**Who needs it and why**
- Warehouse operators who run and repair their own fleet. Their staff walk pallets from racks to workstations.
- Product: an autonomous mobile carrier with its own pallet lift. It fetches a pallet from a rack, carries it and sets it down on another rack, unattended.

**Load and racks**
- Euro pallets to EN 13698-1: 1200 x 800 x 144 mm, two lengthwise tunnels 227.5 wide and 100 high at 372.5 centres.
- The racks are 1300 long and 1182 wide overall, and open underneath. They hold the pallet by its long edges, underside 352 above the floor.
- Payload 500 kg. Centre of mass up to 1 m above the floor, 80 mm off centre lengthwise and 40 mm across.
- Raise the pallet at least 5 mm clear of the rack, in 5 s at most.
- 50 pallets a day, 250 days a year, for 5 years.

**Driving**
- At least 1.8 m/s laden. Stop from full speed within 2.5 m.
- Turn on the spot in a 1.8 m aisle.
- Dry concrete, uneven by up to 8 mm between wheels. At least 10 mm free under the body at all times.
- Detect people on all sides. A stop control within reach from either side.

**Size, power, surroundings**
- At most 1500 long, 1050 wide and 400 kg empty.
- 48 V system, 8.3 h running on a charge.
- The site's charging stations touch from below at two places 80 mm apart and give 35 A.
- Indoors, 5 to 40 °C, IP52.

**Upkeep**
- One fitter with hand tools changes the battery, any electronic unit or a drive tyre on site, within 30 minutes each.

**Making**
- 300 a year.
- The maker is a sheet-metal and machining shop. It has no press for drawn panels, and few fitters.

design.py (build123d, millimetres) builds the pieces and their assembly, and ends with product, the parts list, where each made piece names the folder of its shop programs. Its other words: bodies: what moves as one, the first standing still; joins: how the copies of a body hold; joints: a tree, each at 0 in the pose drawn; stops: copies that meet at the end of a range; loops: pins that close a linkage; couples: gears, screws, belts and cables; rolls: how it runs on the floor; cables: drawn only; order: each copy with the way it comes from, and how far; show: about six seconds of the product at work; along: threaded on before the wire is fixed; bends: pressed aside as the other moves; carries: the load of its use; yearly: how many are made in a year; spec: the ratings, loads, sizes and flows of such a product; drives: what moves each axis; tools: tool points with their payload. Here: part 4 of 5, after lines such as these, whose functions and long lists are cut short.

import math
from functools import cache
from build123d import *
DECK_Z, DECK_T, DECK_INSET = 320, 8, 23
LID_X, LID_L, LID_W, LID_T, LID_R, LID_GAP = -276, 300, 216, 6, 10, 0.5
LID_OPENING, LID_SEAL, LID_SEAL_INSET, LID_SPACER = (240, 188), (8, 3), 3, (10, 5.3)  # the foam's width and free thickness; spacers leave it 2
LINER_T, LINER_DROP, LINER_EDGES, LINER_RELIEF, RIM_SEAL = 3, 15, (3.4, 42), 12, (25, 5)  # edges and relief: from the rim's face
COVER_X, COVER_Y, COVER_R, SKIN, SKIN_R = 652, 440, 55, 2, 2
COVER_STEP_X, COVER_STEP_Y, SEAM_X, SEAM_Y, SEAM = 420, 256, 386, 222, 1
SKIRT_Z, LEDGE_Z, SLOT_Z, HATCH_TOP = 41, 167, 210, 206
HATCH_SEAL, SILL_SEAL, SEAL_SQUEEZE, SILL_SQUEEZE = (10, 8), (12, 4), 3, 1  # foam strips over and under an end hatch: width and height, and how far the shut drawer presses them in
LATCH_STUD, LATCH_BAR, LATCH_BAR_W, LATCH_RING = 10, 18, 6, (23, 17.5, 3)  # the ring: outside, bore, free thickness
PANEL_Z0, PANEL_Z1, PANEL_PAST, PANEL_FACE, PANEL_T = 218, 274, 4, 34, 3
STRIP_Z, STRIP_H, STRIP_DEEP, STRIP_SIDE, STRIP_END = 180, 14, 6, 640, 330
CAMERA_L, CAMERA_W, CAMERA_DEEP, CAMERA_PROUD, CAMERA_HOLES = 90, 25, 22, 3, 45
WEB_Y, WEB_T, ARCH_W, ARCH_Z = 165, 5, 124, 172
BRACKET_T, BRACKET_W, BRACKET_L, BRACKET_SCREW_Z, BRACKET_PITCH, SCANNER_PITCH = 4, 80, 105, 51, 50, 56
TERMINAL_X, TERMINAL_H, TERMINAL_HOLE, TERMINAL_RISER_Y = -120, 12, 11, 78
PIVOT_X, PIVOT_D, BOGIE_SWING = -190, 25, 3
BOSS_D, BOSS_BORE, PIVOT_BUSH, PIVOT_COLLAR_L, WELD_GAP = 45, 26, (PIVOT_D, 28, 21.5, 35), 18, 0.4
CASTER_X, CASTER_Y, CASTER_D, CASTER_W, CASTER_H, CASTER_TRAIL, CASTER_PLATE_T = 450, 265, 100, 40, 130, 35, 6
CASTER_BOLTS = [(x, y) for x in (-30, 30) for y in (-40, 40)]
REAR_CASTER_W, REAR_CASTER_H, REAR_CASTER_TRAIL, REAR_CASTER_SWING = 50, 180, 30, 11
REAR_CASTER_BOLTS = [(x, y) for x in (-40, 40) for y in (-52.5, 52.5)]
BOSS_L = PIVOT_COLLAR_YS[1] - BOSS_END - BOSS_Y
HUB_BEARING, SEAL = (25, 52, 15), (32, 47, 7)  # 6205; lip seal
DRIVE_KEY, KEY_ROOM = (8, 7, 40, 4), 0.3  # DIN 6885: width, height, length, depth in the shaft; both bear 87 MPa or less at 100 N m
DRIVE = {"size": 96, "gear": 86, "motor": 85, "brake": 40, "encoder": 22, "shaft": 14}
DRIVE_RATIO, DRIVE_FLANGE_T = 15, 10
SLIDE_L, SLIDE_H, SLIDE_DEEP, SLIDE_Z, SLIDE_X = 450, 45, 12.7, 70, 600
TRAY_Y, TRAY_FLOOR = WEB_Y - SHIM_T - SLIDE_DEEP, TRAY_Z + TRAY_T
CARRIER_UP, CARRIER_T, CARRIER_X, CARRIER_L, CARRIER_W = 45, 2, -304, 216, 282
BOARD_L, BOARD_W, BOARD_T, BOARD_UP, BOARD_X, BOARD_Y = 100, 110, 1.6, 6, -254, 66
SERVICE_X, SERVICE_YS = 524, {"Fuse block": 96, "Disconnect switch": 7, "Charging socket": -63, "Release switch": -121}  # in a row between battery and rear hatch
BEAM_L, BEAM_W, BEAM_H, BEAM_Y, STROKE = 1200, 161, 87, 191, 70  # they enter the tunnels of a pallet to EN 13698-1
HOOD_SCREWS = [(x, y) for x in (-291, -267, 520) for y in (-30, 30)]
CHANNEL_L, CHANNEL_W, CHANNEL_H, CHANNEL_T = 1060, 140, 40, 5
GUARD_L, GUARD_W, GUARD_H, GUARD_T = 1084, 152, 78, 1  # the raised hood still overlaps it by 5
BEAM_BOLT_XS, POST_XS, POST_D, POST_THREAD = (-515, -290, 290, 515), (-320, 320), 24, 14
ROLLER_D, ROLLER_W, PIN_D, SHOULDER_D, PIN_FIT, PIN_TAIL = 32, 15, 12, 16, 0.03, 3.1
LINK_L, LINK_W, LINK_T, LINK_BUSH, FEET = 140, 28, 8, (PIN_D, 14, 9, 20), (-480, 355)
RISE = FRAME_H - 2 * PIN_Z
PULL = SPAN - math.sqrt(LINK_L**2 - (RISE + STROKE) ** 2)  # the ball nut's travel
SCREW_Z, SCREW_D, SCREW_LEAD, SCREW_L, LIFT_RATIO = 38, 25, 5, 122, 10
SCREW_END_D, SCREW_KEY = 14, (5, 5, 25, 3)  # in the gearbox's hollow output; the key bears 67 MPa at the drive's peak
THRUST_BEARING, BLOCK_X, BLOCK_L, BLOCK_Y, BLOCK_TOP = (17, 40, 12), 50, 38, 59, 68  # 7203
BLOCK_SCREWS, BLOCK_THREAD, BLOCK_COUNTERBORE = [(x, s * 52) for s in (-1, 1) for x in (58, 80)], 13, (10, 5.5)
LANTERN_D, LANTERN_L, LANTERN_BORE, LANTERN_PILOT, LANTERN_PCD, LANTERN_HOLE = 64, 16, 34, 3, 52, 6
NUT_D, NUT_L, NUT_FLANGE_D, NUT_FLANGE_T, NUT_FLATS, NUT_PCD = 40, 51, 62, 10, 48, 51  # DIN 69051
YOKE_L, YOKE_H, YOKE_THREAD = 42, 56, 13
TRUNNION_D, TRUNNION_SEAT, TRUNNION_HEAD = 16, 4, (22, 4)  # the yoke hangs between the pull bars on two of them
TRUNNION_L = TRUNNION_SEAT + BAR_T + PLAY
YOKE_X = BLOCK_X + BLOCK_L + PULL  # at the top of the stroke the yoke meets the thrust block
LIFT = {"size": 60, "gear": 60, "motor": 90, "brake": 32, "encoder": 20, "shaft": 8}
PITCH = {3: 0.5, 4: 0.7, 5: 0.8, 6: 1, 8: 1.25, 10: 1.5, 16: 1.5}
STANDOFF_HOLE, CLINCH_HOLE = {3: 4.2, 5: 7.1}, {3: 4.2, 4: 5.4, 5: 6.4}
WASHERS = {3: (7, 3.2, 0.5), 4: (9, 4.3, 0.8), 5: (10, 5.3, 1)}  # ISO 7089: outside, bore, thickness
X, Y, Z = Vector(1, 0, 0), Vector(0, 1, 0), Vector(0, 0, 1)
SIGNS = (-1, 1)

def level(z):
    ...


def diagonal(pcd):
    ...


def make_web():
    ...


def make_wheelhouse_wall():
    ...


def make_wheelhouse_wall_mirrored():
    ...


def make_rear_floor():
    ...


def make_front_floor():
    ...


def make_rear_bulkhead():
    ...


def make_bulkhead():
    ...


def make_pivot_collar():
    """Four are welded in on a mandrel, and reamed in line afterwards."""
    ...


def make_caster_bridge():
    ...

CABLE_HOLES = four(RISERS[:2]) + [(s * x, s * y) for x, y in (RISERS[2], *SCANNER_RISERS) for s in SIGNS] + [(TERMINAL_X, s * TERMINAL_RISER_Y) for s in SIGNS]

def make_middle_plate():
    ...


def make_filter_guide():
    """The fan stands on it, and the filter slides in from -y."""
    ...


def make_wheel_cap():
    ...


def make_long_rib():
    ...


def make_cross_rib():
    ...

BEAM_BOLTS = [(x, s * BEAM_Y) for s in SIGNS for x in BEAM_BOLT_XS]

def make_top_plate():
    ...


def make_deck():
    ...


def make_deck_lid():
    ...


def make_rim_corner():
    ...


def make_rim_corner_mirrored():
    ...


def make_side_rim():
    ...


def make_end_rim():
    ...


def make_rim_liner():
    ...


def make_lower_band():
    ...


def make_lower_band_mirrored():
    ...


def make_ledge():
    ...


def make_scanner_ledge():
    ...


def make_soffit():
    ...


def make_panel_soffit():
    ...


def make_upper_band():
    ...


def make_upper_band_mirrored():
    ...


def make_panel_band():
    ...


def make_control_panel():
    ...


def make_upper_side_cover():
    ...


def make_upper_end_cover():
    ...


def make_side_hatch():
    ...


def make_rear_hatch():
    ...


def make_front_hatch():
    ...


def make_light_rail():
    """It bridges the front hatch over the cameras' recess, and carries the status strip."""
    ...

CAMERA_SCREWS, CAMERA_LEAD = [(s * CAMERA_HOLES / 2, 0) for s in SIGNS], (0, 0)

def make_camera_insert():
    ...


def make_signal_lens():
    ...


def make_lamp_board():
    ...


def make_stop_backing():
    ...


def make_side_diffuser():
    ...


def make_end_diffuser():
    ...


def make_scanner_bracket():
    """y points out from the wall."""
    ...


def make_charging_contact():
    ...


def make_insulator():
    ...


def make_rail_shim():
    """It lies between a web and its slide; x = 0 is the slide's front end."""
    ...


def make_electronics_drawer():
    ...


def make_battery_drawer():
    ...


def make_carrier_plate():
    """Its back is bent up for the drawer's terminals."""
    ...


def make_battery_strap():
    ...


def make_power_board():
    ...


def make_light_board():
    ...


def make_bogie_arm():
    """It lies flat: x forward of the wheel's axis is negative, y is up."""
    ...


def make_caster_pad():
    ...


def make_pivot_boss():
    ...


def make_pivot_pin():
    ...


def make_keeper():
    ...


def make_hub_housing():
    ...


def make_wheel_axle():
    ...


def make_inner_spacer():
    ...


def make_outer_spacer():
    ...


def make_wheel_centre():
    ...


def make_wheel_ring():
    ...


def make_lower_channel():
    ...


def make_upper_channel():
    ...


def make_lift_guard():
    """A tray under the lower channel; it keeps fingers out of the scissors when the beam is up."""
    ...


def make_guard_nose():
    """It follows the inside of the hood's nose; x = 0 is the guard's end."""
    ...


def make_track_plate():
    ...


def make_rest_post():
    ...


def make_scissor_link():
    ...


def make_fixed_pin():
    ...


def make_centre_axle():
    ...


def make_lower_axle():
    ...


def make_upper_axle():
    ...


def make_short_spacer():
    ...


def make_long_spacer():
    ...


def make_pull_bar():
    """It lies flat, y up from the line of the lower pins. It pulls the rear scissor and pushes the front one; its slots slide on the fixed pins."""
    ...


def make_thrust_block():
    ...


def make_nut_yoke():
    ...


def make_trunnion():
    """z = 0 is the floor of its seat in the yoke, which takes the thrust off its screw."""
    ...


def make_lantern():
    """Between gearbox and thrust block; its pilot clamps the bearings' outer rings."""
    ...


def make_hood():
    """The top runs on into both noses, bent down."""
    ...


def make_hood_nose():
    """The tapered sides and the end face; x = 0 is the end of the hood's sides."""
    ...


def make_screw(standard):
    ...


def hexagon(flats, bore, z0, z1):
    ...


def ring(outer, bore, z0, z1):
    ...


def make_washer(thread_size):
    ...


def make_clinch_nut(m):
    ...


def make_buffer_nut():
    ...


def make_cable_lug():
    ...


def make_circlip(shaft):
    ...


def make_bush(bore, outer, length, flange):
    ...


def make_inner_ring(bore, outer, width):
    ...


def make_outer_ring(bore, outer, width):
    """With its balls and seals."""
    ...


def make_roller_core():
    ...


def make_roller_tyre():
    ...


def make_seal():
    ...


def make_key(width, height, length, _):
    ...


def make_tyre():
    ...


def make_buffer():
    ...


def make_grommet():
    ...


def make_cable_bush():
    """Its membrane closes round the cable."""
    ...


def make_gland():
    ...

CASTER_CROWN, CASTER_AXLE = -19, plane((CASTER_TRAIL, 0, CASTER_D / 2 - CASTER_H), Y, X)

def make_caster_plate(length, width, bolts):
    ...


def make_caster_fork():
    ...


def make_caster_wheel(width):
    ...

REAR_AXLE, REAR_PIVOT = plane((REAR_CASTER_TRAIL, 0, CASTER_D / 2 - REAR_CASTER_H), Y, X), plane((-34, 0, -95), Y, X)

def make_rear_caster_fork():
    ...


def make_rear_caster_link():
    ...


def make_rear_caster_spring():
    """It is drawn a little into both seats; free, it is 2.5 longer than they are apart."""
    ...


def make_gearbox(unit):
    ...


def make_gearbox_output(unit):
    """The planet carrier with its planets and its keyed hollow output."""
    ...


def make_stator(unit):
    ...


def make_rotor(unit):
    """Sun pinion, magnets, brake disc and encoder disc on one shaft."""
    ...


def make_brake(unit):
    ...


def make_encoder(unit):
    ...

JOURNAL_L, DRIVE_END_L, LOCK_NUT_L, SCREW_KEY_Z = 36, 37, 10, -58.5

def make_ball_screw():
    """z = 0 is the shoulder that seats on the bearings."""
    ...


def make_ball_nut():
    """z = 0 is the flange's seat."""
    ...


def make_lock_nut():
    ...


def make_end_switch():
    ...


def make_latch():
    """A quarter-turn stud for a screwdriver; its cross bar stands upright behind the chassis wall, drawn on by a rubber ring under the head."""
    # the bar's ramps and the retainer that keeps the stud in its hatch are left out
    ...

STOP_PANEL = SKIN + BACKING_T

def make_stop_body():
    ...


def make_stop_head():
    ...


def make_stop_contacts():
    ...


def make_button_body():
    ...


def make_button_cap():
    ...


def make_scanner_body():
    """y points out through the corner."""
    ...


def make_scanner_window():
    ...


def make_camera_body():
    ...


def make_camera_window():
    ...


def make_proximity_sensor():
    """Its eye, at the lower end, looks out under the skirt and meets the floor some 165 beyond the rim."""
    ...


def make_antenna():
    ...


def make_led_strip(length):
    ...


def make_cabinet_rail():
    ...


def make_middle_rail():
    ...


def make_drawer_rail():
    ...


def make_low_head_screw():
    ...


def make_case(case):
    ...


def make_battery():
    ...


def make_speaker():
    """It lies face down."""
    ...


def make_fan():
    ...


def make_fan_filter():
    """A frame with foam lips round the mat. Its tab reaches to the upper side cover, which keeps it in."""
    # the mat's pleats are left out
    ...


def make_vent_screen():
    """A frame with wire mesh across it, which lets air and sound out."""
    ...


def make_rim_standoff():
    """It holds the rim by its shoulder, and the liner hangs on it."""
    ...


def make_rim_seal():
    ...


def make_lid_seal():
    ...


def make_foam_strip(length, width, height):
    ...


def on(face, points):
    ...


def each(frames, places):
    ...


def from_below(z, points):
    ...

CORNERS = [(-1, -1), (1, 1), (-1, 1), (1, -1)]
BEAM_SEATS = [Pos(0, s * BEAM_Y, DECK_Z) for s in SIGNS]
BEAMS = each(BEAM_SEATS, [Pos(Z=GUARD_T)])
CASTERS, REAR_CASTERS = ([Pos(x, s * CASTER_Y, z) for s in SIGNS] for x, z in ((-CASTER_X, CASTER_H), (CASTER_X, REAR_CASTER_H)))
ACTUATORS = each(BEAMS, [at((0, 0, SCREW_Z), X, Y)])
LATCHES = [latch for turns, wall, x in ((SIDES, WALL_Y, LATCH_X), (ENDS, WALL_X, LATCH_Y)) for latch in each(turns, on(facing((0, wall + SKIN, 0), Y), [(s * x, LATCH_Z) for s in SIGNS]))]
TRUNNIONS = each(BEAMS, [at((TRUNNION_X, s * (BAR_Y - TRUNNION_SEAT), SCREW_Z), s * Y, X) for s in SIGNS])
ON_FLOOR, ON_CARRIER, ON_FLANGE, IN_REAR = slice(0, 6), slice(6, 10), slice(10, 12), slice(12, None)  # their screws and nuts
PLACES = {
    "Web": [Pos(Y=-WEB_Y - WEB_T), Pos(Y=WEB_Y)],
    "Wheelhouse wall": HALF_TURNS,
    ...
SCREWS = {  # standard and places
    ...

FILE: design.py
    "Caster bolt": ("ISO4762 M10x16", each(CASTERS, from_below(-CASTER_PLATE_T, CASTER_BOLTS)) + each(REAR_CASTERS, from_below(-CASTER_PLATE_T, REAR_CASTER_BOLTS))),
    "Beam bolt": ("ISO4762 M6x20", on(level(DECK_Z + GUARD_T + CHANNEL_T), BEAM_BOLTS)),
    "Track screw": ("ISO7380 M4x8", each(PLACES["Track washer"], [Pos(Z=WASHERS[4][2])])),
    "Rest post screw": ("ISO10642 M5x16", each(BEAMS, from_below(0, [(x, 0) for x in POST_XS]))),
    "Switch screw": ("ISO4762 M3x25", each(PLACES["Switch washer"], [Pos(Z=WASHERS[3][2])])),
    "Block screw": ("ISO10642 M6x16", each(BEAMS, from_below(0, BLOCK_SCREWS))),
    "Yoke screw": ("ISO4762 M8x25", each(TRUNNIONS, [Pos(Z=TRUNNION_L + TRUNNION_HEAD[1])])),
    "Nut screw": ("ISO4762 M6x20", each(ACTUATORS, on(level(YOKE_X + YOKE_L + NUT_FLANGE_T), diagonal(NUT_PCD)))),
    "Lantern bolt": ("ISO4762 M5x60", each(ACTUATORS, on(level(BLOCK_X + BLOCK_L - BLOCK_COUNTERBORE[1]), diagonal(LANTERN_PCD)))),
    "Hood screw": ("ISO10642 M4x8", each(BEAM_SEATS, on(level(BEAM_H), HOOD_SCREWS))),
}
PLACES |= {name: places for name, (_, places) in SCREWS.items()}


def copies(name, piece):
    return [place * piece for place in PLACES[name]]


def screws(name):
    return copies(name, make_screw(SCREWS[name][0]))


if __name__ == "__main__":
    assembly = Compound(children=[
        *copies("Web", make_web()),  # Web
        *copies("Wheelhouse wall", make_wheelhouse_wall()),  # Wheelhouse wall
        *copies("Wheelhouse wall mirrored", make_wheelhouse_wall_mirrored()),  # Wheelhouse wall mirrored
        *copies("Front floor", make_front_floor()),  # Front floor
        *copies("Rear floor", make_rear_floor()),  # Rear floor
        *copies("Bulkhead", make_bulkhead()),  # Bulkhead
        *copies("Rear bulkhead", make_rear_bulkhead()),  # Rear bulkhead
        *copies("Pivot collar", make_pivot_collar()),  # Pivot collar
        *copies("Caster bridge", make_caster_bridge()),  # Caster bridge
        *copies("Middle plate", make_middle_plate()),  # Middle plate
        *copies("Wheel cap", make_wheel_cap()),  # Wheel cap
        *copies("Long rib", make_long_rib()),  # Long rib
        *copies("Cross rib", make_cross_rib()),  # Cross rib
        *copies("Top plate", make_top_plate()),  # Top plate
        *copies("Deck", make_deck()),  # Deck
        *copies("Deck lid", make_deck_lid()),  # Deck lid
        *copies("Filter guide", make_filter_guide()),  # Filter guide
        *copies("Rim corner", make_rim_corner()),  # Rim corner
        *copies("Rim corner mirrored", make_rim_corner_mirrored()),  # Rim corner mirrored
        *copies("Side rim", make_side_rim()),  # Side rim
        *copies("End rim", make_end_rim()),  # End rim
        *copies("Rim liner", make_rim_liner()),  # Rim liner
        *copies("Lower band", make_lower_band()),  # Lower band
        *copies("Lower band mirrored", make_lower_band_mirrored()),  # Lower band mirrored
        *copies("Scanner ledge", make_scanner_ledge()),  # Scanner ledge
        *copies("Ledge", make_ledge()),  # Ledge
        *copies("Upper band", make_upper_band()),  # Upper band
        *copies("Upper band mirrored", make_upper_band_mirrored()),  # Upper band mirrored
        *copies("Panel band", make_panel_band()),  # Panel band
        *copies("Soffit", make_soffit()),  # Soffit
        *copies("Panel soffit", make_panel_soffit()),  # Panel soffit
        *copies("Control panel", make_control_panel()),  # Control panel
        *copies("Upper side cover", make_upper_side_cover()),  # Upper side cover
        *copies("Upper end cover", make_upper_end_cover()),  # Upper end cover
        *copies("Side hatch", make_side_hatch()),  # Side hatch
        *copies("Front hatch", make_front_hatch()),  # Front hatch
        *copies("Light rail", make_light_rail()),  # Light rail
        *copies("Rear hatch", make_rear_hatch()),  # Rear hatch
        *copies("Camera insert", make_camera_insert()),  # Camera insert
        *copies("Signal lens", make_signal_lens()),  # Signal lens
        *copies("Lamp board", make_lamp_board()),  # Lamp board
        *copies("Stop backing", make_stop_backing()),  # Stop backing
        *copies("Side diffuser", make_side_diffuser()),  # Side diffuser
        *copies("End diffuser", make_end_diffuser()),  # End diffuser
        *copies("Scanner bracket", make_scanner_bracket()),  # Scanner bracket
        *copies("Charging contact", make_charging_contact()),  # Charging contact
        *copies("Insulator", make_insulator()),  # Insulator
        *copies("Electronics drawer", make_electronics_drawer()),  # Electronics drawer
        *copies("Battery drawer", make_battery_drawer()),  # Battery drawer
        *copies("Rail shim", make_rail_shim()),  # Rail shim
        *copies("Carrier plate", make_carrier_plate()),  # Carrier plate
        *copies("Battery strap", make_battery_strap()),  # Battery strap
        *copies("Power board", make_power_board()),  # Power board
        *copies("Light board", make_light_board()),  # Light board
        *copies("Bogie arm", make_bogie_arm()),  # Bogie arm
        *copies("Caster pad", make_caster_pad()),  # Caster pad
        *copies("Pivot boss", make_pivot_boss()),  # Pivot boss
        *copies("Pivot pin", make_pivot_pin()),  # Pivot pin
        *copies("Keeper", make_keeper()),  # Keeper
        *copies("Hub housing", make_hub_housing()),  # Hub housing
        *copies("Wheel axle", make_wheel_axle()),  # Wheel axle
        *copies("Inner spacer", make_inner_spacer()),  # Inner spacer
        *copies("Outer spacer", make_outer_spacer()),  # Outer spacer
        *copies("Wheel centre", make_wheel_centre()),  # Wheel centre
        *copies("Wheel ring", make_wheel_ring()),  # Wheel ring
        *copies("Lift guard", make_lift_guard()),  # Lift guard
        *copies("Guard nose", make_guard_nose()),  # Guard nose
        *copies("Lower channel", make_lower_channel()),  # Lower channel
        *copies("Upper channel", make_upper_channel()),  # Upper channel
        *copies("Track plate", make_track_plate()),  # Track plate
        *copies("Rest post", make_rest_post()),  # Rest post
        *copies("Scissor link", make_scissor_link()),  # Scissor link
        *copies("Fixed pin", make_fixed_pin()),  # Fixed pin
        *copies("Centre axle", make_centre_axle()),  # Centre axle
        *copies("Lower axle", make_lower_axle()),  # Lower axle
        *copies("Upper axle", make_upper_axle()),  # Upper axle
        *copies("Short spacer", make_short_spacer()),  # Short spacer
        *copies("Long spacer", make_long_spacer()),  # Long spacer
        *copies("Pull bar", make_pull_bar()),  # Pull bar
        *copies("Thrust block", make_thrust_block()),  # Thrust block
        *copies("Nut yoke", make_nut_yoke()),  # Nut yoke
        *copies("Trunnion", make_trunnion()),  # Trunnion
        *copies("Lantern", make_lantern()),  # Lantern
        *copies("Hood", make_hood()),  # Hood
        *copies("Hood nose", make_hood_nose()),  # Hood nose
        *copies("Side LED strip", make_led_strip(STRIP_SIDE)),  # Side LED strip
        *copies("End LED strip", make_led_strip(STRIP_END)),  # End LED strip
        *copies("Contact nut", hexagon(8, 5, 0, 2.5)),  # Contact nut
        *copies("Contact washer", make_washer(5)),  # Contact washer
        *copies("Terminal nut", hexagon(8, 5, 0, 4.7)),  # Terminal nut
        *copies("Terminal post", hexagon(8, 5, 0, TERMINAL_H)),  # Terminal post
        *copies("Cable lug", make_cable_lug()),  # Cable lug
        *copies("Strap nut", make_clinch_nut(5)),  # Strap nut
        *copies("Rail nut", make_clinch_nut(4)),  # Rail nut
        *copies("Case nut", make_clinch_nut(4)),  # Case nut
        *copies("Speaker nut", make_clinch_nut(3)),  # Speaker nut
        *copies("Buffer nut", make_buffer_nut()),  # Buffer nut
        *copies("Track washer", make_washer(4)),  # Track washer
        *copies("Switch washer", make_washer(3)),  # Switch washer
        *copies("Carrier post", hexagon(7, 4, 0, CARRIER_UP)),  # Carrier post
        *copies("Board standoff", ring(STANDOFF_HOLE[3], 3, 0, CARRIER_T + BOARD_UP)),  # Board standoff
        *copies("Hatch standoff", ring(STANDOFF_HOLE[5], 5, 0, TRAY_FLOOR - SKIRT_Z - SKIN)),  # Hatch standoff
        *copies("Battery", make_battery()),  # Battery
        *copies("Loudspeaker", make_speaker()),  # Loudspeaker
        *copies("Fan", make_fan()),  # Fan
        *copies("Fan filter", make_fan_filter()),  # Fan filter
        *copies("Vent screen", make_vent_screen()),  # Vent screen
        *copies("Rim standoff", make_rim_standoff()),  # Rim standoff
        *copies("Rim seal", make_rim_seal()),  # Rim seal
        *copies("Lid seal", make_lid_seal()),  # Lid seal
        *copies("Lid spacer", ring(*LID_SPACER, 0, DECK_T - LID_T)),  # Lid spacer
        *copies("Hatch seal", make_foam_strip(2 * WEB_Y, *HATCH_SEAL)),  # Hatch seal
        *copies("Sill seal", make_foam_strip(2 * (SEAM_Y - SEAM), *SILL_SEAL)),  # Sill seal
        *copies("Cabinet rail", make_cabinet_rail()),  # Cabinet rail
        *copies("Middle rail", make_middle_rail()),  # Middle rail
        *copies("Drawer rail", make_drawer_rail()),  # Drawer rail
        *copies("Cabinet rail screw", make_low_head_screw()),  # Cabinet rail screw
        *copies("Computer", make_case("Computer")),  # Computer
        *copies("Safety controller", make_case("Safety controller")),  # Safety controller
        *copies("Router", make_case("Router")),  # Router
        *copies("Motor controller", make_case("Motor controller")),  # Motor controller
        *copies("Contactor", make_case("Contactor")),  # Contactor
        *copies("Junction box", make_case("Junction box")),  # Junction box
        *copies("Disconnect switch", make_case("Disconnect switch")),  # Disconnect switch
        *copies("Fuse block", make_case("Fuse block")),  # Fuse block
        *copies("Charging socket", make_case("Charging socket")),  # Charging socket
        *copies("Release switch", make_case("Release switch")),  # Release switch
        *copies("Braking resistor", make_case("Braking resistor")),  # Braking resistor
        *copies("Lift socket", make_case("Lift socket")),  # Lift socket
        *copies("Chassis terminals", make_case("Chassis terminals")),  # Chassis terminals
        *copies("Drawer terminals", make_case("Drawer terminals")),  # Drawer terminals
        *copies("Antenna", make_antenna()),  # Antenna
        *copies("Hatch latch", make_latch()),  # Hatch latch
        *copies("Latch ring", ring(*LATCH_RING[:2], 0, LATCH_RING[2])),  # Latch ring
        *copies("Stop button body", make_stop_body()),  # Stop button body
        *copies("Stop button head", make_stop_head()),  # Stop button head
        *copies("Stop button nut", ring(29, 22, -STOP_PANEL - 6, -STOP_PANEL)),  # Stop button nut
        *copies("Stop button contacts", make_stop_contacts()),  # Stop button contacts
        *copies("Push button body", make_button_body()),  # Push button body
        *copies("Push button cap", make_button_cap()),  # Push button cap
        *copies("Push button nut", hexagon(22, 19, -PANEL_T - 3, -PANEL_T)),  # Push button nut
        *copies("Laser scanner body", make_scanner_body()),  # Laser scanner body
        *copies("Laser scanner window", make_scanner_window()),  # Laser scanner window
        *copies("Depth camera body", make_camera_body()),  # Depth camera body
        *copies("Depth camera window", make_camera_window()),  # Depth camera window
        *copies("Proximity sensor", make_proximity_sensor()),  # Proximity sensor
        *copies("Pivot bush", make_bush(*PIVOT_BUSH)),  # Pivot bush
        *copies("Bogie buffer", make_buffer()),  # Bogie buffer
        *copies("Wheel gearbox", make_gearbox(DRIVE)),  # Wheel gearbox
        *copies("Wheel gearbox output", make_gearbox_output(DRIVE)),  # Wheel gearbox output
        *copies("Wheel motor stator", make_stator(DRIVE)),  # Wheel motor stator
        *copies("Wheel motor rotor", make_rotor(DRIVE)),  # Wheel motor rotor
        *copies("Wheel brake", make_brake(DRIVE)),  # Wheel brake
        *copies("Wheel encoder", make_encoder(DRIVE)),  # Wheel encoder
        *copies("Lift gearbox", make_gearbox(LIFT)),  # Lift gearbox
        *copies("Lift gearbox output", make_gearbox_output(LIFT)),  # Lift gearbox output
        *copies("Lift motor stator", make_stator(LIFT)),  # Lift motor stator
        *copies("Lift motor rotor", make_rotor(LIFT)),  # Lift motor rotor
        *copies("Lift brake", make_brake(LIFT)),  # Lift brake
        *copies("Lift encoder", make_encoder(LIFT)),  # Lift encoder
        *copies("Hub bearing inner ring", make_inner_ring(*HUB_BEARING)),  # Hub bearing inner ring
        *copies("Hub bearing outer ring", make_outer_ring(*HUB_BEARING)),  # Hub bearing outer ring
        *copies("Hub seal", make_seal()),  # Hub seal
        *copies("Axle circlip", make_circlip(HUB_BEARING[0])),  # Axle circlip
        *copies("Wheel key", make_key(*DRIVE_KEY)),  # Wheel key
        *copies("Gearbox key", make_key(*DRIVE_KEY)),  # Gearbox key
        *copies("Tyre", make_tyre()),  # Tyre
        *copies("Caster plate", make_caster_plate(85, 104, CASTER_BOLTS)),  # Caster plate
        *copies("Caster fork", make_caster_fork()),  # Caster fork
        *copies("Caster wheel", make_caster_wheel(CASTER_W)),  # Caster wheel
        *copies("Rear caster plate", make_caster_plate(110, 135, REAR_CASTER_BOLTS)),  # Rear caster plate
        *copies("Rear caster fork", make_rear_caster_fork()),  # Rear caster fork
        *copies("Rear caster link", make_rear_caster_link()),  # Rear caster link
        *copies("Rear caster spring", make_rear_caster_spring()),  # Rear caster spring
        *copies("Rear caster wheel", make_caster_wheel(REAR_CASTER_W)),  # Rear caster wheel
        *copies("Grommet", make_grommet()),  # Grommet
        *copies("Cable bush", make_cable_bush()),  # Cable bush
        *copies("Cable gland", make_gland()),  # Cable gland
        *copies("End switch", make_end_switch()),  # End switch
        *copies("Link bush", make_bush(*LINK_BUSH)),  # Link bush
        *copies("Pin circlip", make_circlip(PIN_D)),  # Pin circlip
        *copies("Track roller inner ring", make_roller_core()),  # Track roller inner ring
        *copies("Track roller outer ring", make_roller_tyre()),  # Track roller outer ring
        *copies("Ball nut", make_ball_nut()),  # Ball nut
        *copies("Ball screw", make_ball_screw()),  # Ball screw
        *copies("Thrust bearing inner ring", make_inner_ring(*THRUST_BEARING)),  # Thrust bearing inner ring
        *copies("Thrust bearing outer ring", make_outer_ring(*THRUST_BEARING)),  # Thrust bearing outer ring
        *copies("Lock nut", make_lock_nut()),  # Lock nut
        *copies("Screw key", make_key(*SCREW_KEY)),  # Screw key
        *screws("Deck screw"),  # Deck screw
        *screws("Small deck screw"),  # Small deck screw
        *screws("Lid screw"),  # Lid screw
        *screws("Rim screw"),  # Rim screw
        *screws("Soffit screw"),  # Soffit screw
        *screws("Cover screw"),  # Cover screw
        *screws("Panel screw"),  # Panel screw
        *screws("Camera screw"),  # Camera screw
        *screws("Sensor screw"),  # Sensor screw
        *screws("Bracket screw"),  # Bracket screw
        *screws("Scanner screw"),  # Scanner screw
        *screws("Contact screw"),  # Contact screw
        *screws("Terminal screw"),  # Terminal screw
        *screws("Insulator screw"),  # Insulator screw
        *screws("Bay screw"),  # Bay screw
        *screws("Case screw"),  # Case screw
        *screws("Speaker screw"),  # Speaker screw
        *screws("Fan screw"),  # Fan screw
        *screws("Screen screw"),  # Screen screw
        *screws("Post screw"),  # Post screw
        *screws("Board screw"),  # Board screw
        *screws("Strap screw"),  # Strap screw
        *screws("Hatch screw"),  # Hatch screw
        *screws("Drawer rail screw"),  # Drawer rail screw
        *screws("Socket screw"),  # Socket screw
        *screws("Keeper screw"),  # Keeper screw
        *screws("Hub bolt"),  # Hub bolt
        *screws("Wheel screw"),  # Wheel screw
        *screws("Caster bolt"),  # Caster bolt
        *screws("Beam bolt"),  # Beam bolt
        *screws("Track screw"),  # Track screw
        *screws("Rest post screw"),  # Rest post screw
        *screws("Switch screw"),  # Switch screw
        *screws("Block screw"),  # Block screw
        *screws("Yoke screw"),  # Yoke screw
        *screws("Nut screw"),  # Nut screw
        *screws("Lantern bolt"),  # Lantern bolt
        *screws("Hood screw"),  # Hood screw
    ])


# ================================================================ pieces
STEEL, SHEET_STEEL, ALUMINIUM, ALLOY = "mild steel S235", "steel DC01", "aluminium 5052-H32", "alloy steel 42CrMo4"
GREY, BLACK, ZINC = "#3e4650 paint", "#141416 paint", "zinc steel"
MADE = [  # names, material, finish
    (("Web", "Wheelhouse wall", "Wheelhouse wall mirrored", "Front floor", "Rear floor", "Bulkhead", "Rear bulkhead", "Caster bridge", "Long rib", "Cross rib",
      "Pivot collar", "Wheel cap", "Bogie arm", "Caster pad", "Pivot boss"), STEEL, GREY),
    (("Middle plate", "Top plate"), "structural steel S355", GREY),
    (("Lower band", "Lower band mirrored", "Scanner ledge", "Ledge", "Upper band", "Upper band mirrored", "Panel band", "Soffit", "Panel soffit", "Upper side cover",
      "Upper end cover", "Side hatch", "Front hatch", "Light rail", "Rear hatch"), ALUMINIUM, GREY),
    (("Deck", "Deck lid"), ALUMINIUM, "#38393c paint"),
    (("Hood", "Hood nose"), ALUMINIUM, BLACK),
    (("Side rim", "End rim"), "aluminium 6063-T6", BLACK),
    (("Rim corner", "Rim corner mirrored"), "ABS", "#141416 plastic"),
    (("Control panel",), "PC", "#101012 plastic"),
    (("Camera insert",), "PA12", GREY),
    (("Signal lens",), "PC", "white plastic"),
    (("Side diffuser", "End diffuser"), "PC", "#14a5e6 plastic"),
    (("Stop backing",), "ABS", "#e8c619 plastic"),
    (("Lamp board", "Power board", "Light board"), "FR4", "green plastic"),
    (("Charging contact",), "copper", "nickel"),
    (("Insulator",), "phenolic laminate", "#4a2f1c plastic"),
    (("Rest post",), "acetal (POM)", "black plastic"),
    (("Lift guard", "Guard nose"), SHEET_STEEL, BLACK),
    (("Electronics drawer", "Battery drawer", "Carrier plate", "Battery strap", "Rail shim"), SHEET_STEEL, ZINC),
    (("Scanner bracket", "Keeper", "Lower channel", "Upper channel", "Thrust block", "Nut yoke"), STEEL, ZINC),
    (("Scissor link", "Pull bar"), "structural steel S355", ZINC),
    (("Track plate",), "wear steel 450 HB", "blackened steel"),
    (("Pivot pin", "Wheel axle", "Fixed pin", "Centre axle", "Lower axle", "Upper axle"), ALLOY, "bright steel"),
    (("Hub housing", "Wheel centre", "Wheel ring", "Inner spacer", "Outer spacer", "Short spacer", "Long spacer", "Trunnion"), "steel C45", "blackened steel"),
    (("Lantern",), "aluminium 6061-T6", "aluminium"),
    (("Rim liner", "Filter guide"), ALUMINIUM, "aluminium"),
]


def thread(male, d, start, end, pitch=None):
    return {"male": male, "d": d, "pitch": pitch or PITCH[d], "from": list(start), "to": list(end)}


def tapped(d, points, z0, z1):
    return {"threads": [thread(False, d, (*p, z0), (*p, z1)) for p in points]}


def axial(male, d, z0, z1, pitch=None):
    return {"threads": [thread(male, d, (0, 0, z0), (0, 0, z1), pitch)]}


def bought(name, material, finish, grams, more=None):
    return {"bought": name, "material": material, "finish": finish, "grams": grams, **(more or {})}


WHEEL_MOTOR = "planetary gear motor 15:1 with brushless servo 48 V 750 W, spring-applied brake 2.4 N m and safety encoder with two separate channels"
LIFT_MOTOR = "planetary gear motor 10:1 with brushless servo 48 V 400 W, spring-applied brake 1.5 N m and encoder"
BALL_SCREW = "ball screw and nut 25 x 5, thread 122 long, 16.9 kN dynamic and 45 kN static, with a keyed end"
STOP_BUTTON, PUSH_BUTTON = "emergency stop button 22 mm, 31 mm head, twist release, 2 NC", "panel push button 19 mm, momentary, flush, lit, 24 V 2 A"
SCANNER, CAMERA = "safety laser scanner 275 degrees, 24 V 7 W, with safe outputs and range data over Ethernet", "depth camera, USB 5 V 2 W"
CASTER, SLIDE = "heavy swivel castor 100 x 40, polyurethane, 300 kg", "ball-bearing drawer slide 45 x 450, full extension, 45 kg"
REAR_CASTER = "spring-loaded heavy swivel castor 100 x 50, polyurethane, 500 kg, travel 13 mm, preload 450 N, 180 N/mm"
ROLLER, THRUST = "needle track roller NATR12, 12 x 32 x 15", "angular contact ball bearing 7203, 17 x 40 x 12"
SPRINGY = {"flexible": True}
BOUGHT = {
    "Side LED strip": bought("LED strip RGB 24 V 5 W, 636 long", "silicone", "white plastic", 14),
    "End LED strip": bought("LED strip RGB 24 V 2.5 W, 326 long", "silicone", "white plastic", 7),
    "Contact nut": {"bought": "ISO4035 M5"},
    "Contact washer": {"bought": "ISO7089 M5"},
    "Terminal nut": {"bought": "ISO4032 M5"},
    "Cable gland": {"bought": "GLAND M16"},
    "Strap nut": {"bought": "CLINCH M5"},
    "Rail nut": {"bought": "CLINCH M4"},
    "Case nut": {"bought": "CLINCH M4"},
    "Speaker nut": {"bought": "CLINCH M3"},
    "Buffer nut": {"bought": "ISO7040 M6"},
    "Terminal post": bought("brass hexagon pillar M5 x 12, tapped through", "brass", "nickel", 3.6, tapped(5, [(0, 0)], 0, TERMINAL_H)),
    "Cable lug": bought("bare ring terminal 6 mm2, M5", "copper", "tin-plated steel", 2.6),
    "Track washer": {"bought": "ISO7089 M4"},
    "Switch washer": {"bought": "ISO7089 M3"},
    "Carrier post": bought("brass hexagon pillar M4 x 45, tapped through", "brass", "brass", 14, tapped(4, [(0, 0)], 0, CARRIER_UP)),
    "Board standoff": {"bought": "STANDOFF M3x8"},
    "Hatch standoff": {"bought": "STANDOFF M5x5"},
    "Battery": bought("lithium NMC battery 47.7 V 34.2 Ah, with protection, thermistors, fuse 100 A and carrying handle", "aluminium", "black paint", 14000),
    "Loudspeaker": bought("loudspeaker 66 mm, 8 ohm 10 W", "steel", "black paint", 160),
    "Fan": bought("fan 120 x 25 with finger guard, 24 V 3 W, 135 m3/h", "PBT-GF30", "black plastic", 180),
    "Fan filter": bought("pleated dust filter cassette G3, 95 x 120 x 10, with foam lips and pull tab", "PP", "black plastic", 30),
    "Vent screen": bought("vent screen 80 x 80 x 4, frame with stainless wire mesh 0.5", "PA6", "black plastic", 14),
    "Rim standoff": bought("male-female hexagon standoff M5 x 15 + 10, 8 across flats, steel", "steel", ZINC, 6.5,
                           {"threads": [thread(True, 5, (0, 0, 0), (0, 0, -10)), thread(False, 5, (0, 0, LINER_DROP), (0, 0, LINER_DROP - 10))]}),
    "Lid spacer": bought("spacer ring 10 x 5.3 x 2", "steel", ZINC, 0.9),
    **{name: bought(f"self-adhesive closed-cell foam strip {width} x {height}, epdm, cut to length", "foam", "black rubber", grams)
       for name, (width, height), grams in (("Rim seal", RIM_SEAL, 20), ("Lid seal", LID_SEAL, 3), ("Hatch seal", HATCH_SEAL, 4), ("Sill seal", SILL_SEAL, 3))},
    "Cabinet rail": bought(SLIDE, "steel", ZINC, 241),
    "Middle rail": bought(SLIDE, "steel", ZINC, 228),
    "Drawer rail": bought(SLIDE, "steel", ZINC, 183),
    "Cabinet rail screw": bought("ultra-low head socket screw M4 x 8, head 8 x 1.5", "steel", ZINC, 1.3, axial(True, 4, 0, -8)),
    "Chassis terminals": bought("covered block of pluggable terminals, 42 ports, 48 V 76 A with signal and data modules", "PC", "grey plastic", 900),
    "Drawer terminals": bought("covered block of pluggable terminals, 28 ports, 48 V 76 A with signal and data modules", "PC", "grey plastic", 340),
    "Lift socket": bought("plug distributor 48 V 16 A, 6 keyed ports", "PA6-GF30", "black plastic", 130),
    "Braking resistor": bought("aluminium-housed braking resistor 1.5 ohm 200 W, 2 kJ a stop, with thermal cut-out switch 130 C, NC", "aluminium", "aluminium", 450),
    "Antenna": bought("adhesive dipole antenna 2.4 and 5 GHz, 100 x 16, with coaxial lead", "FR4", "black plastic", 5),
    "Computer": bought("industrial computer 24 V 40 W, passively cooled", "aluminium", "black anodised aluminium", 950),
    "Safety controller": bought("safety controller 24 V 6 W, two-channel inputs, direct and delayed outputs, speed and ramp monitor (SS1) for two encoders", "PC", "yellow plastic", 480),
    "Router": bought("wireless router 24 V 6 W, with Ethernet switch and two antenna ports", "aluminium", "grey paint", 250),
    "Motor controller": bought("two-axis brushless motor controller 48 V, 2 x 60 A peak, with 24 V logic, pre-charge, chopper, brake outputs, quick-stop input and safe torque off", "aluminium", "aluminium", 330),
    "Contactor": bought("DC contactor 48 V 100 A, coil 24 V 4 W", "PA6-GF30", "grey plastic", 420),
    "Junction box": bought("sensor and lamp distributor 24 V, 12 ports", "PA6-GF30", "black plastic", 160),
    "Disconnect switch": bought("battery disconnect switch 48 V 100 A", "PA6-GF30", "red plastic", 260),
    "Fuse block": bought("covered distribution block with bolt-in fuses 58 V: 50 A, 2 x 40 A and 10 A", "PBT-GF30", "black plastic", 190),
    "Release switch": bought("rotary switch 24 V 6 A, 2 NO and 1 NC, in a surface box", "PA6", "black plastic", 70),
    "Charging socket": bought("charging socket 48 V 40 A", "PC", "grey plastic", 60),
    "Hatch latch": bought("quarter-turn stud with cross bar and stop lug, grip 8, screwdriver slot, head 26", "stainless steel 304", "stainless steel", 20),
    "Latch ring": bought("rubber ring 23 x 17.5 x 3, epdm", "rubber", "black rubber", 0.6),
    "Stop button body": bought(STOP_BUTTON, "PA6", "black plastic", 14, axial(True, 22, -13, -0.5, 1.5)),
    "Stop button head": bought(STOP_BUTTON, "PA6", "#e0202c plastic", 12),
    "Stop button nut": bought(STOP_BUTTON, "PA6", "grey plastic", 4, axial(False, 22, -STOP_PANEL - 6, -STOP_PANEL, 1.5)),
    "Stop button contacts": bought(STOP_BUTTON, "PA6", "grey plastic", 28),
    "Push button body": bought(PUSH_BUTTON, "stainless steel 304", "stainless steel", 18, axial(True, 19, 0, -16, 1)),
    "Push button cap": bought(PUSH_BUTTON, "PC", "#d8dadc plastic", 1),
    "Push button nut": bought(PUSH_BUTTON, "brass", "nickel", 3, axial(False, 19, -PANEL_T - 3, -PANEL_T, 1)),
    "Laser scanner body": bought(SCANNER, "aluminium", "black paint", 1000, tapped(5, [(s * SCANNER_PITCH / 2, 0) for s in SIGNS], 0, 10)),
    "Laser scanner window": bought(SCANNER, "PC", "#0a0a0c plastic", 150),
    "Depth camera body": bought(CAMERA, "aluminium", "aluminium", 68, tapped(3, CAMERA_SCREWS, -CAMERA_DEEP, 6 - CAMERA_DEEP)),
    "Depth camera window": bought(CAMERA, "glass", "#0a0a0c plastic", 4),
    "Proximity sensor": bought("infrared proximity sensor 24 V 0.3 W", "PC", "black plastic", 14),
    "Pivot bush": bought("flanged composite bush 25 x 28 x 21.5, flange 35", "mild steel strip with sintered bronze and PTFE lining", "tin-plated steel", 24),
    "Bogie buffer": bought("rubber buffer 25 x 20 with stud M6 x 18", "rubber", "black rubber", 20, axial(True, 6, 0, -18)),
    "Wheel gearbox": bought(WHEEL_MOTOR, "steel", "black paint", 2700),
    "Wheel gearbox output": bought(WHEEL_MOTOR, "steel", "bright steel", 900),
    "Wheel motor stator": bought(WHEEL_MOTOR, "steel", "black paint", 2400),
    "Wheel motor rotor": bought(WHEEL_MOTOR, "steel", "bright steel", 1000),
    "Wheel brake": bought(WHEEL_MOTOR, "steel", ZINC, 1100),
    "Wheel encoder": bought(WHEEL_MOTOR, "aluminium", "black paint", 180),
    "Lift gearbox": bought(LIFT_MOTOR, "steel", "aluminium", 750, tapped(5, diagonal(LANTERN_PCD), 0, -14)),
    "Lift gearbox output": bought(LIFT_MOTOR, "steel", "bright steel", 250),
    "Lift motor stator": bought(LIFT_MOTOR, "steel", "black paint", 900),
    "Lift motor rotor": bought(LIFT_MOTOR, "steel", "bright steel", 380),
    "Lift brake": bought(LIFT_MOTOR, "steel", "black paint", 420),
    "Lift encoder": bought(LIFT_MOTOR, "aluminium", "black plastic", 80),
    "Hub bearing inner ring": {"bought": "BEARING 6205"},
    "Hub bearing outer ring": {"bought": "BEARING 6205"},
    "Hub seal": bought("rotary shaft seal 32 x 47 x 7, type A, nbr", "rubber", "black rubber", 15),
    "Axle circlip": bought("shaft circlip DIN 471 25 x 1.2, groove 23.9 x 1.3", "spring steel", "blackened spring steel", 1.9, SPRINGY),
    **dict.fromkeys(("Wheel key", "Gearbox key"), bought("parallel key DIN6885 A 8 x 7 x 40, steel C45", "steel C45", "bright steel", 17)),
    "Screw key": bought("parallel key DIN6885 A 5 x 5 x 25, steel C45", "steel C45", "bright steel", 4.7),
    "Tyre": bought("bond-on tyre 200 x 50, bore 160, polyurethane on a steel band, 700 kg", "polyurethane", "#0f5f66 plastic", 1250),
    "Caster plate": bought(CASTER, "steel", ZINC, 775),
    "Caster fork": bought(CASTER, "steel", ZINC, 575),
    "Caster wheel": bought(CASTER, "polyurethane", "#2a2c2e plastic", 950),
    "Rear caster plate": bought(REAR_CASTER, "steel", ZINC, 1050),
    "Rear caster fork": bought(REAR_CASTER, "steel", ZINC, 900),
    "Rear caster link": bought(REAR_CASTER, "steel", ZINC, 800),
    "Rear caster spring": bought(REAR_CASTER, "rubber", "#b5482a rubber", 60),
    "Rear caster wheel": bought(REAR_CASTER, "polyurethane", "#2a2c2e plastic", 1200),
    "Grommet": bought("rubber grommet for a 30 mm hole, 30 x 24, 5 mm panel", "rubber", "black rubber", 4, SPRINGY),
    "Cable bush": bought("push-in membrane cable grommet for a 14 mm hole, cables 3 to 5 mm", "rubber", "black rubber", 0.6),
    "End switch": bought("inductive proximity switch 26 x 10 x 20, 24 V", "PBT-GF30", "#e07a1e plastic", 12),
    "Link bush": bought("flanged composite bush 12 x 14 x 9, flange 20", "mild steel strip with sintered bronze and PTFE lining", "tin-plated steel", 4),
    "Pin circlip": bought("shaft circlip DIN 471 12 x 1, groove 11.5 x 1.1", "spring steel", "blackened spring steel", 0.5, SPRINGY),
    "Track roller inner ring": bought(ROLLER, "bearing steel", "bright steel", 22),
    "Track roller outer ring": bought(ROLLER, "bearing steel", "bright steel", 48),
    "Ball nut": bought(BALL_SCREW, "bearing steel", "grey steel", 368),
    "Ball screw": bought(BALL_SCREW, "bearing steel", "bright steel", 545, axial(True, 17, -JOURNAL_L, -2 * THRUST_BEARING[2] + 1, 1)),
    "Thrust bearing inner ring": bought(THRUST, "bearing steel", "bright steel", 22),
    "Thrust bearing outer ring": bought(THRUST, "bearing steel", "bright steel", 43),
    "Lock nut": bought("precision slotted lock nut M17 x 1", "steel", "blackened steel", 26, axial(False, 17, 0, LOCK_NUT_L, 1)),
}
PIECES = {name: {"folder": name.lower().replace(" ", "_"), "material": material, "finish": finish} for names, material, finish in MADE for name in names}
PIECES |= BOUGHT | {name: {"bought": standard} for name, (standard, _) in SCREWS.items()}
PIECES["Hood screw"]["finish"] = PIECES["Lid screw"]["finish"] = "blackened steel"


# ================================================================ what moves as one
def every(*names):
    return [f"{name}-{k + 1}" for name in names for k in range(len(PLACES[name]))]


def share(k, n, *names):
    """The k-th of n equal shares of each piece's copies."""
    return [copy for name in names for size in [len(PLACES[name]) // n] for copy in every(name)[k * size:(k + 1) * size]]


def place_of(copy):
    name, number = copy.rsplit("-", 1)
    return PLACES[name][int(number) - 1]


def point(copy, *local):
    return [round(c, 4) for c in (place_of(copy) * Pos(*local)).position]


def way(copy, local=Z):
    """A direction of a piece, as its copy stands."""
    place = place_of(copy)
    return [round(c, 6) + 0 for c in (place * Pos(local)).position - place.position]


def nth(name, k):
    return f"{name}-{k + 1}"


HANDS = ("left", "right")
SCISSOR_NAMES = [f"{hand} {end}" for hand in HANDS for end in ("front", "rear")]
CASTER_NAMES = [f"{hand} {end} caster" for end in ("front", "rear") for hand in HANDS]
ROLLER_NAMES = [f"{scissor} {height} roller {k}" for height in ("lower", "upper") for scissor in SCISSOR_NAMES for k in (1, 2)]
ALONG, ACROSS, UPWARD = [1, 0, 0], [0, 1, 0], [0, 0, 1]
BODIES, JOINTS, LOOPS, COUPLES, END_STOPS, DRIVES = {"chassis": []}, [], [], [], [], []


def joint(name, kind, parent, members, origin, axis, **more):
    BODIES[name] = members
    JOINTS.append({"name": name, "type": kind, "on": parent, "moves": name, "at": origin, "axis": axis, **more})


def link_angle(rise):
    return math.degrees(math.asin(rise / LINK_L))


LINK_SWING = link_angle(RISE + STROKE) - link_angle(RISE)

for k, hand in enumerate(HANDS):
    bogie, wheel, lift, pull, screw = (f"{hand} {part}" for part in ("bogie", "wheel", "lift", "pull bars", "ball screw"))
    hub, motor = point(nth("Hub housing", k)), point(nth("Lantern", k))
    joint(bogie, "hinge", "chassis", share(k, 2, "Bogie arm", "Caster pad", "Pivot boss", "Pivot bush", "Hub housing", "Hub bearing outer ring", "Outer spacer", "Hub seal", "Hub bolt",
                                           "Wheel gearbox", "Wheel motor stator", "Wheel brake", "Wheel encoder", "Caster plate") + share(k, 4, "Caster bolt"),
          point(nth("Pivot boss", k), 0, 0, BOSS_L / 2), ACROSS, range=[-BOGIE_SWING, BOGIE_SWING], holds_by="load")
    END_STOPS += [{"joint": bogie, "at": s * BOGIE_SWING, "between": [nth("Bogie arm", k), nth("Bogie buffer", 2 * k + n)]} for n, s in enumerate((1, -1))]
    joint(wheel, "hinge", bogie, share(k, 2, "Wheel axle", "Hub bearing inner ring", "Inner spacer", "Axle circlip", "Wheel key", "Gearbox key", "Wheel gearbox output",
                                       "Wheel centre", "Tyre", "Wheel ring", "Wheel screw"), hub, ACROSS)
    joint(f"{wheel} rotor", "hinge", bogie, [nth("Wheel motor rotor", k)], hub, ACROSS)
    COUPLES.append({"follows": f"{wheel} rotor", "drive": wheel, "ratio": DRIVE_RATIO, "between": share(k, 2, "Wheel motor rotor", "Wheel gearbox output"), "unit": True})
    DRIVES.append({"joint": wheel, "by": share(k, 2, "Wheel motor stator", "Wheel motor rotor"), "rated": 34, "peak": 100, "speed": 1146, "brake": True})

    joint(lift, "slide", "chassis", share(k, 2, "Upper channel", "Hood", "Hood nose", "Hood screw", "Long spacer") + share(2 + k, 4, "Track plate", "Track washer", "Track screw", "Fixed pin")
          + share(2 + k, 10, "Pin circlip"), point(nth("Hood", k), 0, 0, BEAM_H), UPWARD, range=[0, STROKE])
    END_STOPS += [{"joint": lift, "at": 0, "between": [nth("Upper channel", k), nth("Rest post", 2 * k)]},
                  {"joint": lift, "at": STROKE, "between": [nth("Nut yoke", k), nth("Thrust block", k)]}]
    joint(pull, "slide", "chassis", share(k, 2, "Pull bar", "Nut yoke", "Trunnion", "Yoke screw", "Ball nut", "Nut screw", "Lower axle") + share(k, 4, "Track roller inner ring")
          + share(6 + k, 10, "Pin circlip"), point(nth("Lower axle", 2 * k)), [-1, 0, 0], range=[0, PULL])
    joint(screw, "hinge", "chassis", share(k, 2, "Ball screw", "Thrust bearing inner ring", "Lock nut", "Screw key", "Lift gearbox output"), motor, ALONG)
    joint(f"{lift} rotor", "hinge", "chassis", [nth("Lift motor rotor", k)], motor, ALONG)
    COUPLES += [{"follows": screw, "drive": pull, "ratio": 360 / SCREW_LEAD, "between": share(k, 2, "Ball screw", "Ball nut"), "unit": True},
                {"follows": f"{lift} rotor", "drive": screw, "ratio": LIFT_RATIO, "between": share(k, 2, "Lift motor rotor", "Lift gearbox output"), "unit": True}]
    # 1.27 N m x 10 on a lead of 5 pull with 13.5 kN, of which the scissors lift 0.24 at the start and 1.1 at the top; the controller limits the peak to 20 kN of pull
    DRIVES.append({"joint": lift, "by": share(k, 2, "Lift motor stator", "Lift motor rotor"), "rated": 3250, "peak": 4800, "speed": 15, "brake": True})

for k, scissor in enumerate(SCISSOR_NAMES):
    lift, pull, outer, inner = f"{HANDS[k // 2]} lift", f"{HANDS[k // 2]} pull bars", f"{scissor} outer links", f"{scissor} inner links"
    joint(outer, "hinge", "chassis", share(k, 8, "Scissor link", "Link bush") + share(k, 4, "Upper axle") + share(4 + k, 8, "Track roller inner ring")
          + share(16 + k, 20, "Pin circlip"), point(nth("Fixed pin", k)), [0, -1, 0], range=[0, LINK_SWING])
    joint(inner, "hinge", lift, share(4 + k, 8, "Scissor link", "Link bush") + share(k, 4, "Centre axle") + share(8 + k, 20, "Pin circlip"),
          point(nth("Fixed pin", 4 + k)), ACROSS, range=[0, LINK_SWING])
    LOOPS += [{"between": [outer, inner], "at": point(nth("Centre axle", k)), "axis": ACROSS},
              {"between": [inner, pull], "at": point(nth("Lower axle", k)), "axis": ACROSS}]

for k, roller in enumerate(ROLLER_NAMES):
    carrier = f"{HANDS[k // 4]} pull bars" if k < 8 else f"{SCISSOR_NAMES[k // 2 - 4]} outer links"
    joint(roller, "hinge", carrier, [nth("Track roller outer ring", k)], point(nth("Track roller outer ring", k), 0, 0, ROLLER_W / 2), ACROSS)

for k, hand in enumerate(HANDS):
    front, rear = CASTER_NAMES[k::2]
    fork, link = share(k, 2, "Rear caster fork", "Rear caster link")
    joint(front, "hinge", f"{hand} bogie", [nth("Caster fork", k)], point(nth("Caster fork", k), 0, 0, CASTER_CROWN), UPWARD)
    joint(f"{front} wheel", "hinge", front, [nth("Caster wheel", k)], point(nth("Caster wheel", k)), ACROSS)
    joint(rear, "hinge", "chassis", [fork, nth("Rear caster spring", k)], point(fork, 0, 0, CASTER_CROWN), UPWARD)
    joint(f"{rear} link", "hinge", rear, [link], point(link, *REAR_PIVOT.origin), [0, -1, 0], range=[0, REAR_CASTER_SWING], holds_by="load")
    joint(f"{rear} wheel", "hinge", f"{rear} link", [nth("Rear caster wheel", k)], point(nth("Rear caster wheel", k)), ACROSS)
    END_STOPS += [{"joint": f"{rear} link", "at": angle, "between": [link, fork]} for angle in (0, REAR_CASTER_SWING)]

# A drawer comes out on its telescopic slides once its two latches are turned.
CASE_SHARES = (slice(IN_REAR.start), IN_REAR)
END_HATCHES = every("Front hatch", "Rear hatch")
DRAWER_CONTENTS = (
    every("Electronics drawer", "Front hatch", "Light rail", "Camera insert", "Depth camera body", "Depth camera window", "Camera screw", "Drawer terminals", "Computer", "Safety controller",
          "Router", "Motor controller", "Loudspeaker", "Speaker screw", "Speaker nut", "Carrier plate", "Carrier post", "Post screw", "Power board", "Light board", "Board standoff", "Board screw"),
    every("Battery drawer", "Rear hatch", "Battery", "Battery strap", "Strap screw", "Strap nut", *SERVICE_YS))
for k, end in enumerate(("front", "rear")):
    out, drawer, rails = [SIGNS[k], 0, 0], f"{end} drawer", [f"{end} {hand} rail" for hand in HANDS]
    undone, half_out = {f"{end} latch {n}": 90 for n in (1, 2)}, [0, SLIDE_L / 2]
    origins = [point(rail, 0, 0, SLIDE_DEEP / 2) for rail in share(k, 2, "Middle rail")]
    for n, rail in enumerate(rails):
        joint(rail, "slide", "chassis", [nth("Middle rail", 2 * k + n)], origins[n], out, range=half_out, after=undone | dict.fromkeys(rails[:n], SLIDE_L / 2))
    # the slides' catches hold it at full extension until they are lifted; they are left out
    joint(drawer, "slide", rails[0], DRAWER_CONTENTS[k] + every("Case screw")[CASE_SHARES[k]] + every("Case nut")[CASE_SHARES[k]]
          + share(k, 2, "Drawer rail", "Drawer rail screw", "Rail nut", "Hatch standoff", "Hatch screw", "End diffuser", "End LED strip", "Sill seal"),
          origins[0], out, range=half_out, after=undone | dict.fromkeys(rails, SLIDE_L / 2), comes_out=True)
    for n, latch in enumerate(undone, 4 + 2 * k):
        joint(latch, "hinge", drawer, share(n, len(LATCHES), "Hatch latch", "Latch ring"), point(nth("Hatch latch", n)), out, range=[0, 90], holds_by=[nth("Latch ring", n), END_HATCHES[k]])
        END_STOPS += [{"joint": latch, "at": angle, "between": [nth("Hatch latch", n), END_HATCHES[k]]} for angle in (0, 90)]


# ================================================================ joins
def paired(kind, first, second):
    """Joins each copy of the longer list to its share of the shorter one."""
    return [[copy, second[k * len(second) // len(first)], kind] for k, copy in enumerate(first)]


WALLS, LOWER_BANDS = every("Wheelhouse wall", "Wheelhouse wall mirrored"), every("Lower band", "Lower band mirrored")
UPPER_BANDS, LEDGES, SOFFITS = every("Upper band", "Upper band mirrored", "Panel band"), every("Scanner ledge", "Ledge"), every("Soffit", "Panel soffit")
JOINS = [  # the steel is MIG welded, the aluminium TIG welded from inside
    *([plate, "Middle plate-1", "weld"] for plate in every("Web", "Bulkhead", "Rear bulkhead", "Long rib", "Cross rib", "Wheel cap") + WALLS),
    *([plate, web, "weld"] for plate in every("Front floor", "Rear floor", "Bulkhead", "Rear bulkhead") for web in every("Web")),
    *paired("weld", every("Pivot collar"), [*every("Web"), WALLS[0], WALLS[2]]), *paired("weld", every("Guard nose"), every("Lift guard")),
    *([wall, nth("Web", j > 0), "weld"] for wall, (_, j) in zip(WALLS, CORNERS)),
    *paired("weld", every("Caster bridge"), every("Web")), *paired("weld", every("Caster bridge"), [WALLS[3], WALLS[1]]),
    *paired("weld", every("Long rib", "Cross rib"), every("Top plate")),
    *paired("weld", every("Caster pad"), every("Bogie arm")), *paired("weld", every("Pivot boss"), every("Bogie arm")),
    *paired("weld", LEDGES, LOWER_BANDS), *paired("weld", SOFFITS, UPPER_BANDS), *paired("weld", every("Hood nose"), every("Hood")),
    *paired("press", every("Pivot bush"), every("Pivot boss")), *paired("press", every("Link bush"), every("Scissor link")),
    *paired("glue", every("Tyre"), every("Wheel centre")), *paired("press", every("Hub seal"), every("Hub housing")),
    *paired("press", every("Hub bearing inner ring"), every("Wheel axle")), *paired("press", every("Wheel centre"), every("Wheel axle")),
    *paired("press", every("Short spacer"), every("Lower channel")), *paired("press", every("Long spacer"), every("Upper channel")),
    *paired("press", every("Board standoff"), every("Carrier plate")), *paired("press", every("Hatch standoff"), every("Electronics drawer", "Battery drawer")),
    *paired("press", every("Cable bush")[:len(CABLE_HOLES)], ["Middle plate-1"]), *paired("press", every("Cable bush")[len(CABLE_HOLES):-2], WALLS),
    *paired("press", every("Cable bush")[-2:], WALLS[:2]), *paired("press", every("Strap nut") + every("Case nut")[IN_REAR], every("Battery drawer")),
    *paired("press", every("Speaker nut") + every("Case nut")[ON_FLOOR], every("Electronics drawer")),
    *paired("press", every("Case nut")[ON_CARRIER] + every("Case nut")[ON_FLANGE], every("Carrier plate")),
    *paired("press", every("Rail nut"), every("Electronics drawer", "Battery drawer")),
    *paired("glue", every("Antenna"), every("Rim corner mirrored")),
    *paired("glue", every("Signal lens"), UPPER_BANDS), *paired("glue", every("Lamp board"), every("Signal lens")),
    *(join for strip in ("diffuser", "LED strip") for join in paired("glue", every(f"Side {strip}", f"End {strip}"), every("Side hatch", "Light rail", "Rear hatch"))),
    *paired("glue", every("Rim seal"), every("Rim liner")), *paired("glue", every("Lid seal", "Lid spacer"), every("Deck lid")),
    *paired("glue", every("Hatch seal"), every("Middle plate")), *paired("glue", every("Sill seal"), END_HATCHES),
    ["Light rail-1", "Front hatch-1", "weld"], ["Camera insert-1", "Front hatch-1", "glue"], ["Camera insert-1", "Light rail-1", "glue"],
]


# ================================================================ order of assembly
ABOVE, BELOW = UPWARD, [0, 0, -1]
COVER_DROP = 2  # the upper covers slide in this low, and their screws draw them up into the rim's seal


def start(*first):
    return [{"put": list(first)}]


def put(what, direction, travel):
    return [{"put": [what] if isinstance(what, str) else what, "from": list(direction), "travel": travel}]


def fit(what, travel=30, local=Z):
    """Each copy comes from its own `local` side; those that come the same way go in one step."""
    ways = {}
    for copy in what:
        ways.setdefault(tuple(way(copy, local)), []).append(copy)
    return [step for direction, together in ways.items() for step in put(together, direction, travel)]


def unit(parts, travel, local=Z):
    return put(parts, way(parts[0], local), travel)


def group(name, steps, direction, travel):
    """Built aside, then put in as one."""
    return [{"group": name, "steps": steps}, *put(f"@{name}", direction, travel)]


def side(k):
    return [0, SIGNS[k], 0]


def outward(k):
    return [c / math.sqrt(2) for c in (*CORNERS[k], 0)]


def chassis_steps():
    return [*start("Middle plate-1"), *put(every("Long rib", "Wheel cap"), ABOVE, 100), *put(every("Cross rib"), ABOVE, 100), *put("Top plate-1", ABOVE, 30),
            *put(every("Web"), BELOW, 200), *put(every("Bulkhead", "Rear bulkhead"), BELOW, 200), *put(every("Front floor", "Rear floor"), BELOW, 30),
            *fit(share(0, 2, "Pivot collar"), 25), *put(WALLS, BELOW, 200), *fit(share(1, 2, "Pivot collar"), 25), *put(every("Caster bridge"), BELOW, 180)]


def rim_steps(k):
    rim = every("Rim corner", "Rim corner mirrored")[k]
    if k < 2:
        return put(rim, outward(k), 70)
    inside = nth("Antenna", k - 2)
    return group(f"rim corner {k + 1}", [*start(rim), {"put": [inside], "path": [way(inside, 8 * Z), [0, 0, -40]]}], outward(k), 70)


def under_rim(what, k, drop):
    """From outside towards corner k, then up into its place."""
    return [{"put": [what], "path": [[0, 0, -drop], [150 * c for c in outward(k)]]}]


def liner_steps(k):
    seal, liner = nth("Rim seal", k), nth("Rim liner", k)
    return [{"group": f"liner {k + 1}", "steps": start(liner) + put(seal, BELOW, 10)}, *under_rim(f"@liner {k + 1}", k, 10)]


def caster_steps(k):
    parts = ("Caster plate", "Caster fork", "Caster wheel") if k < 2 else (f"Rear caster {part}" for part in ("plate", "fork", "link", "spring", "wheel"))
    return put(share(k % 2, 2, *parts), BELOW, 170) + fit(share(k, 4, "Caster bolt"), 170)


def gear_motor(kind, k):
    return share(k, 2, *(f"{kind} {part}" for part in ("gearbox", "gearbox output", "motor stator", "motor rotor", "brake", "encoder")))
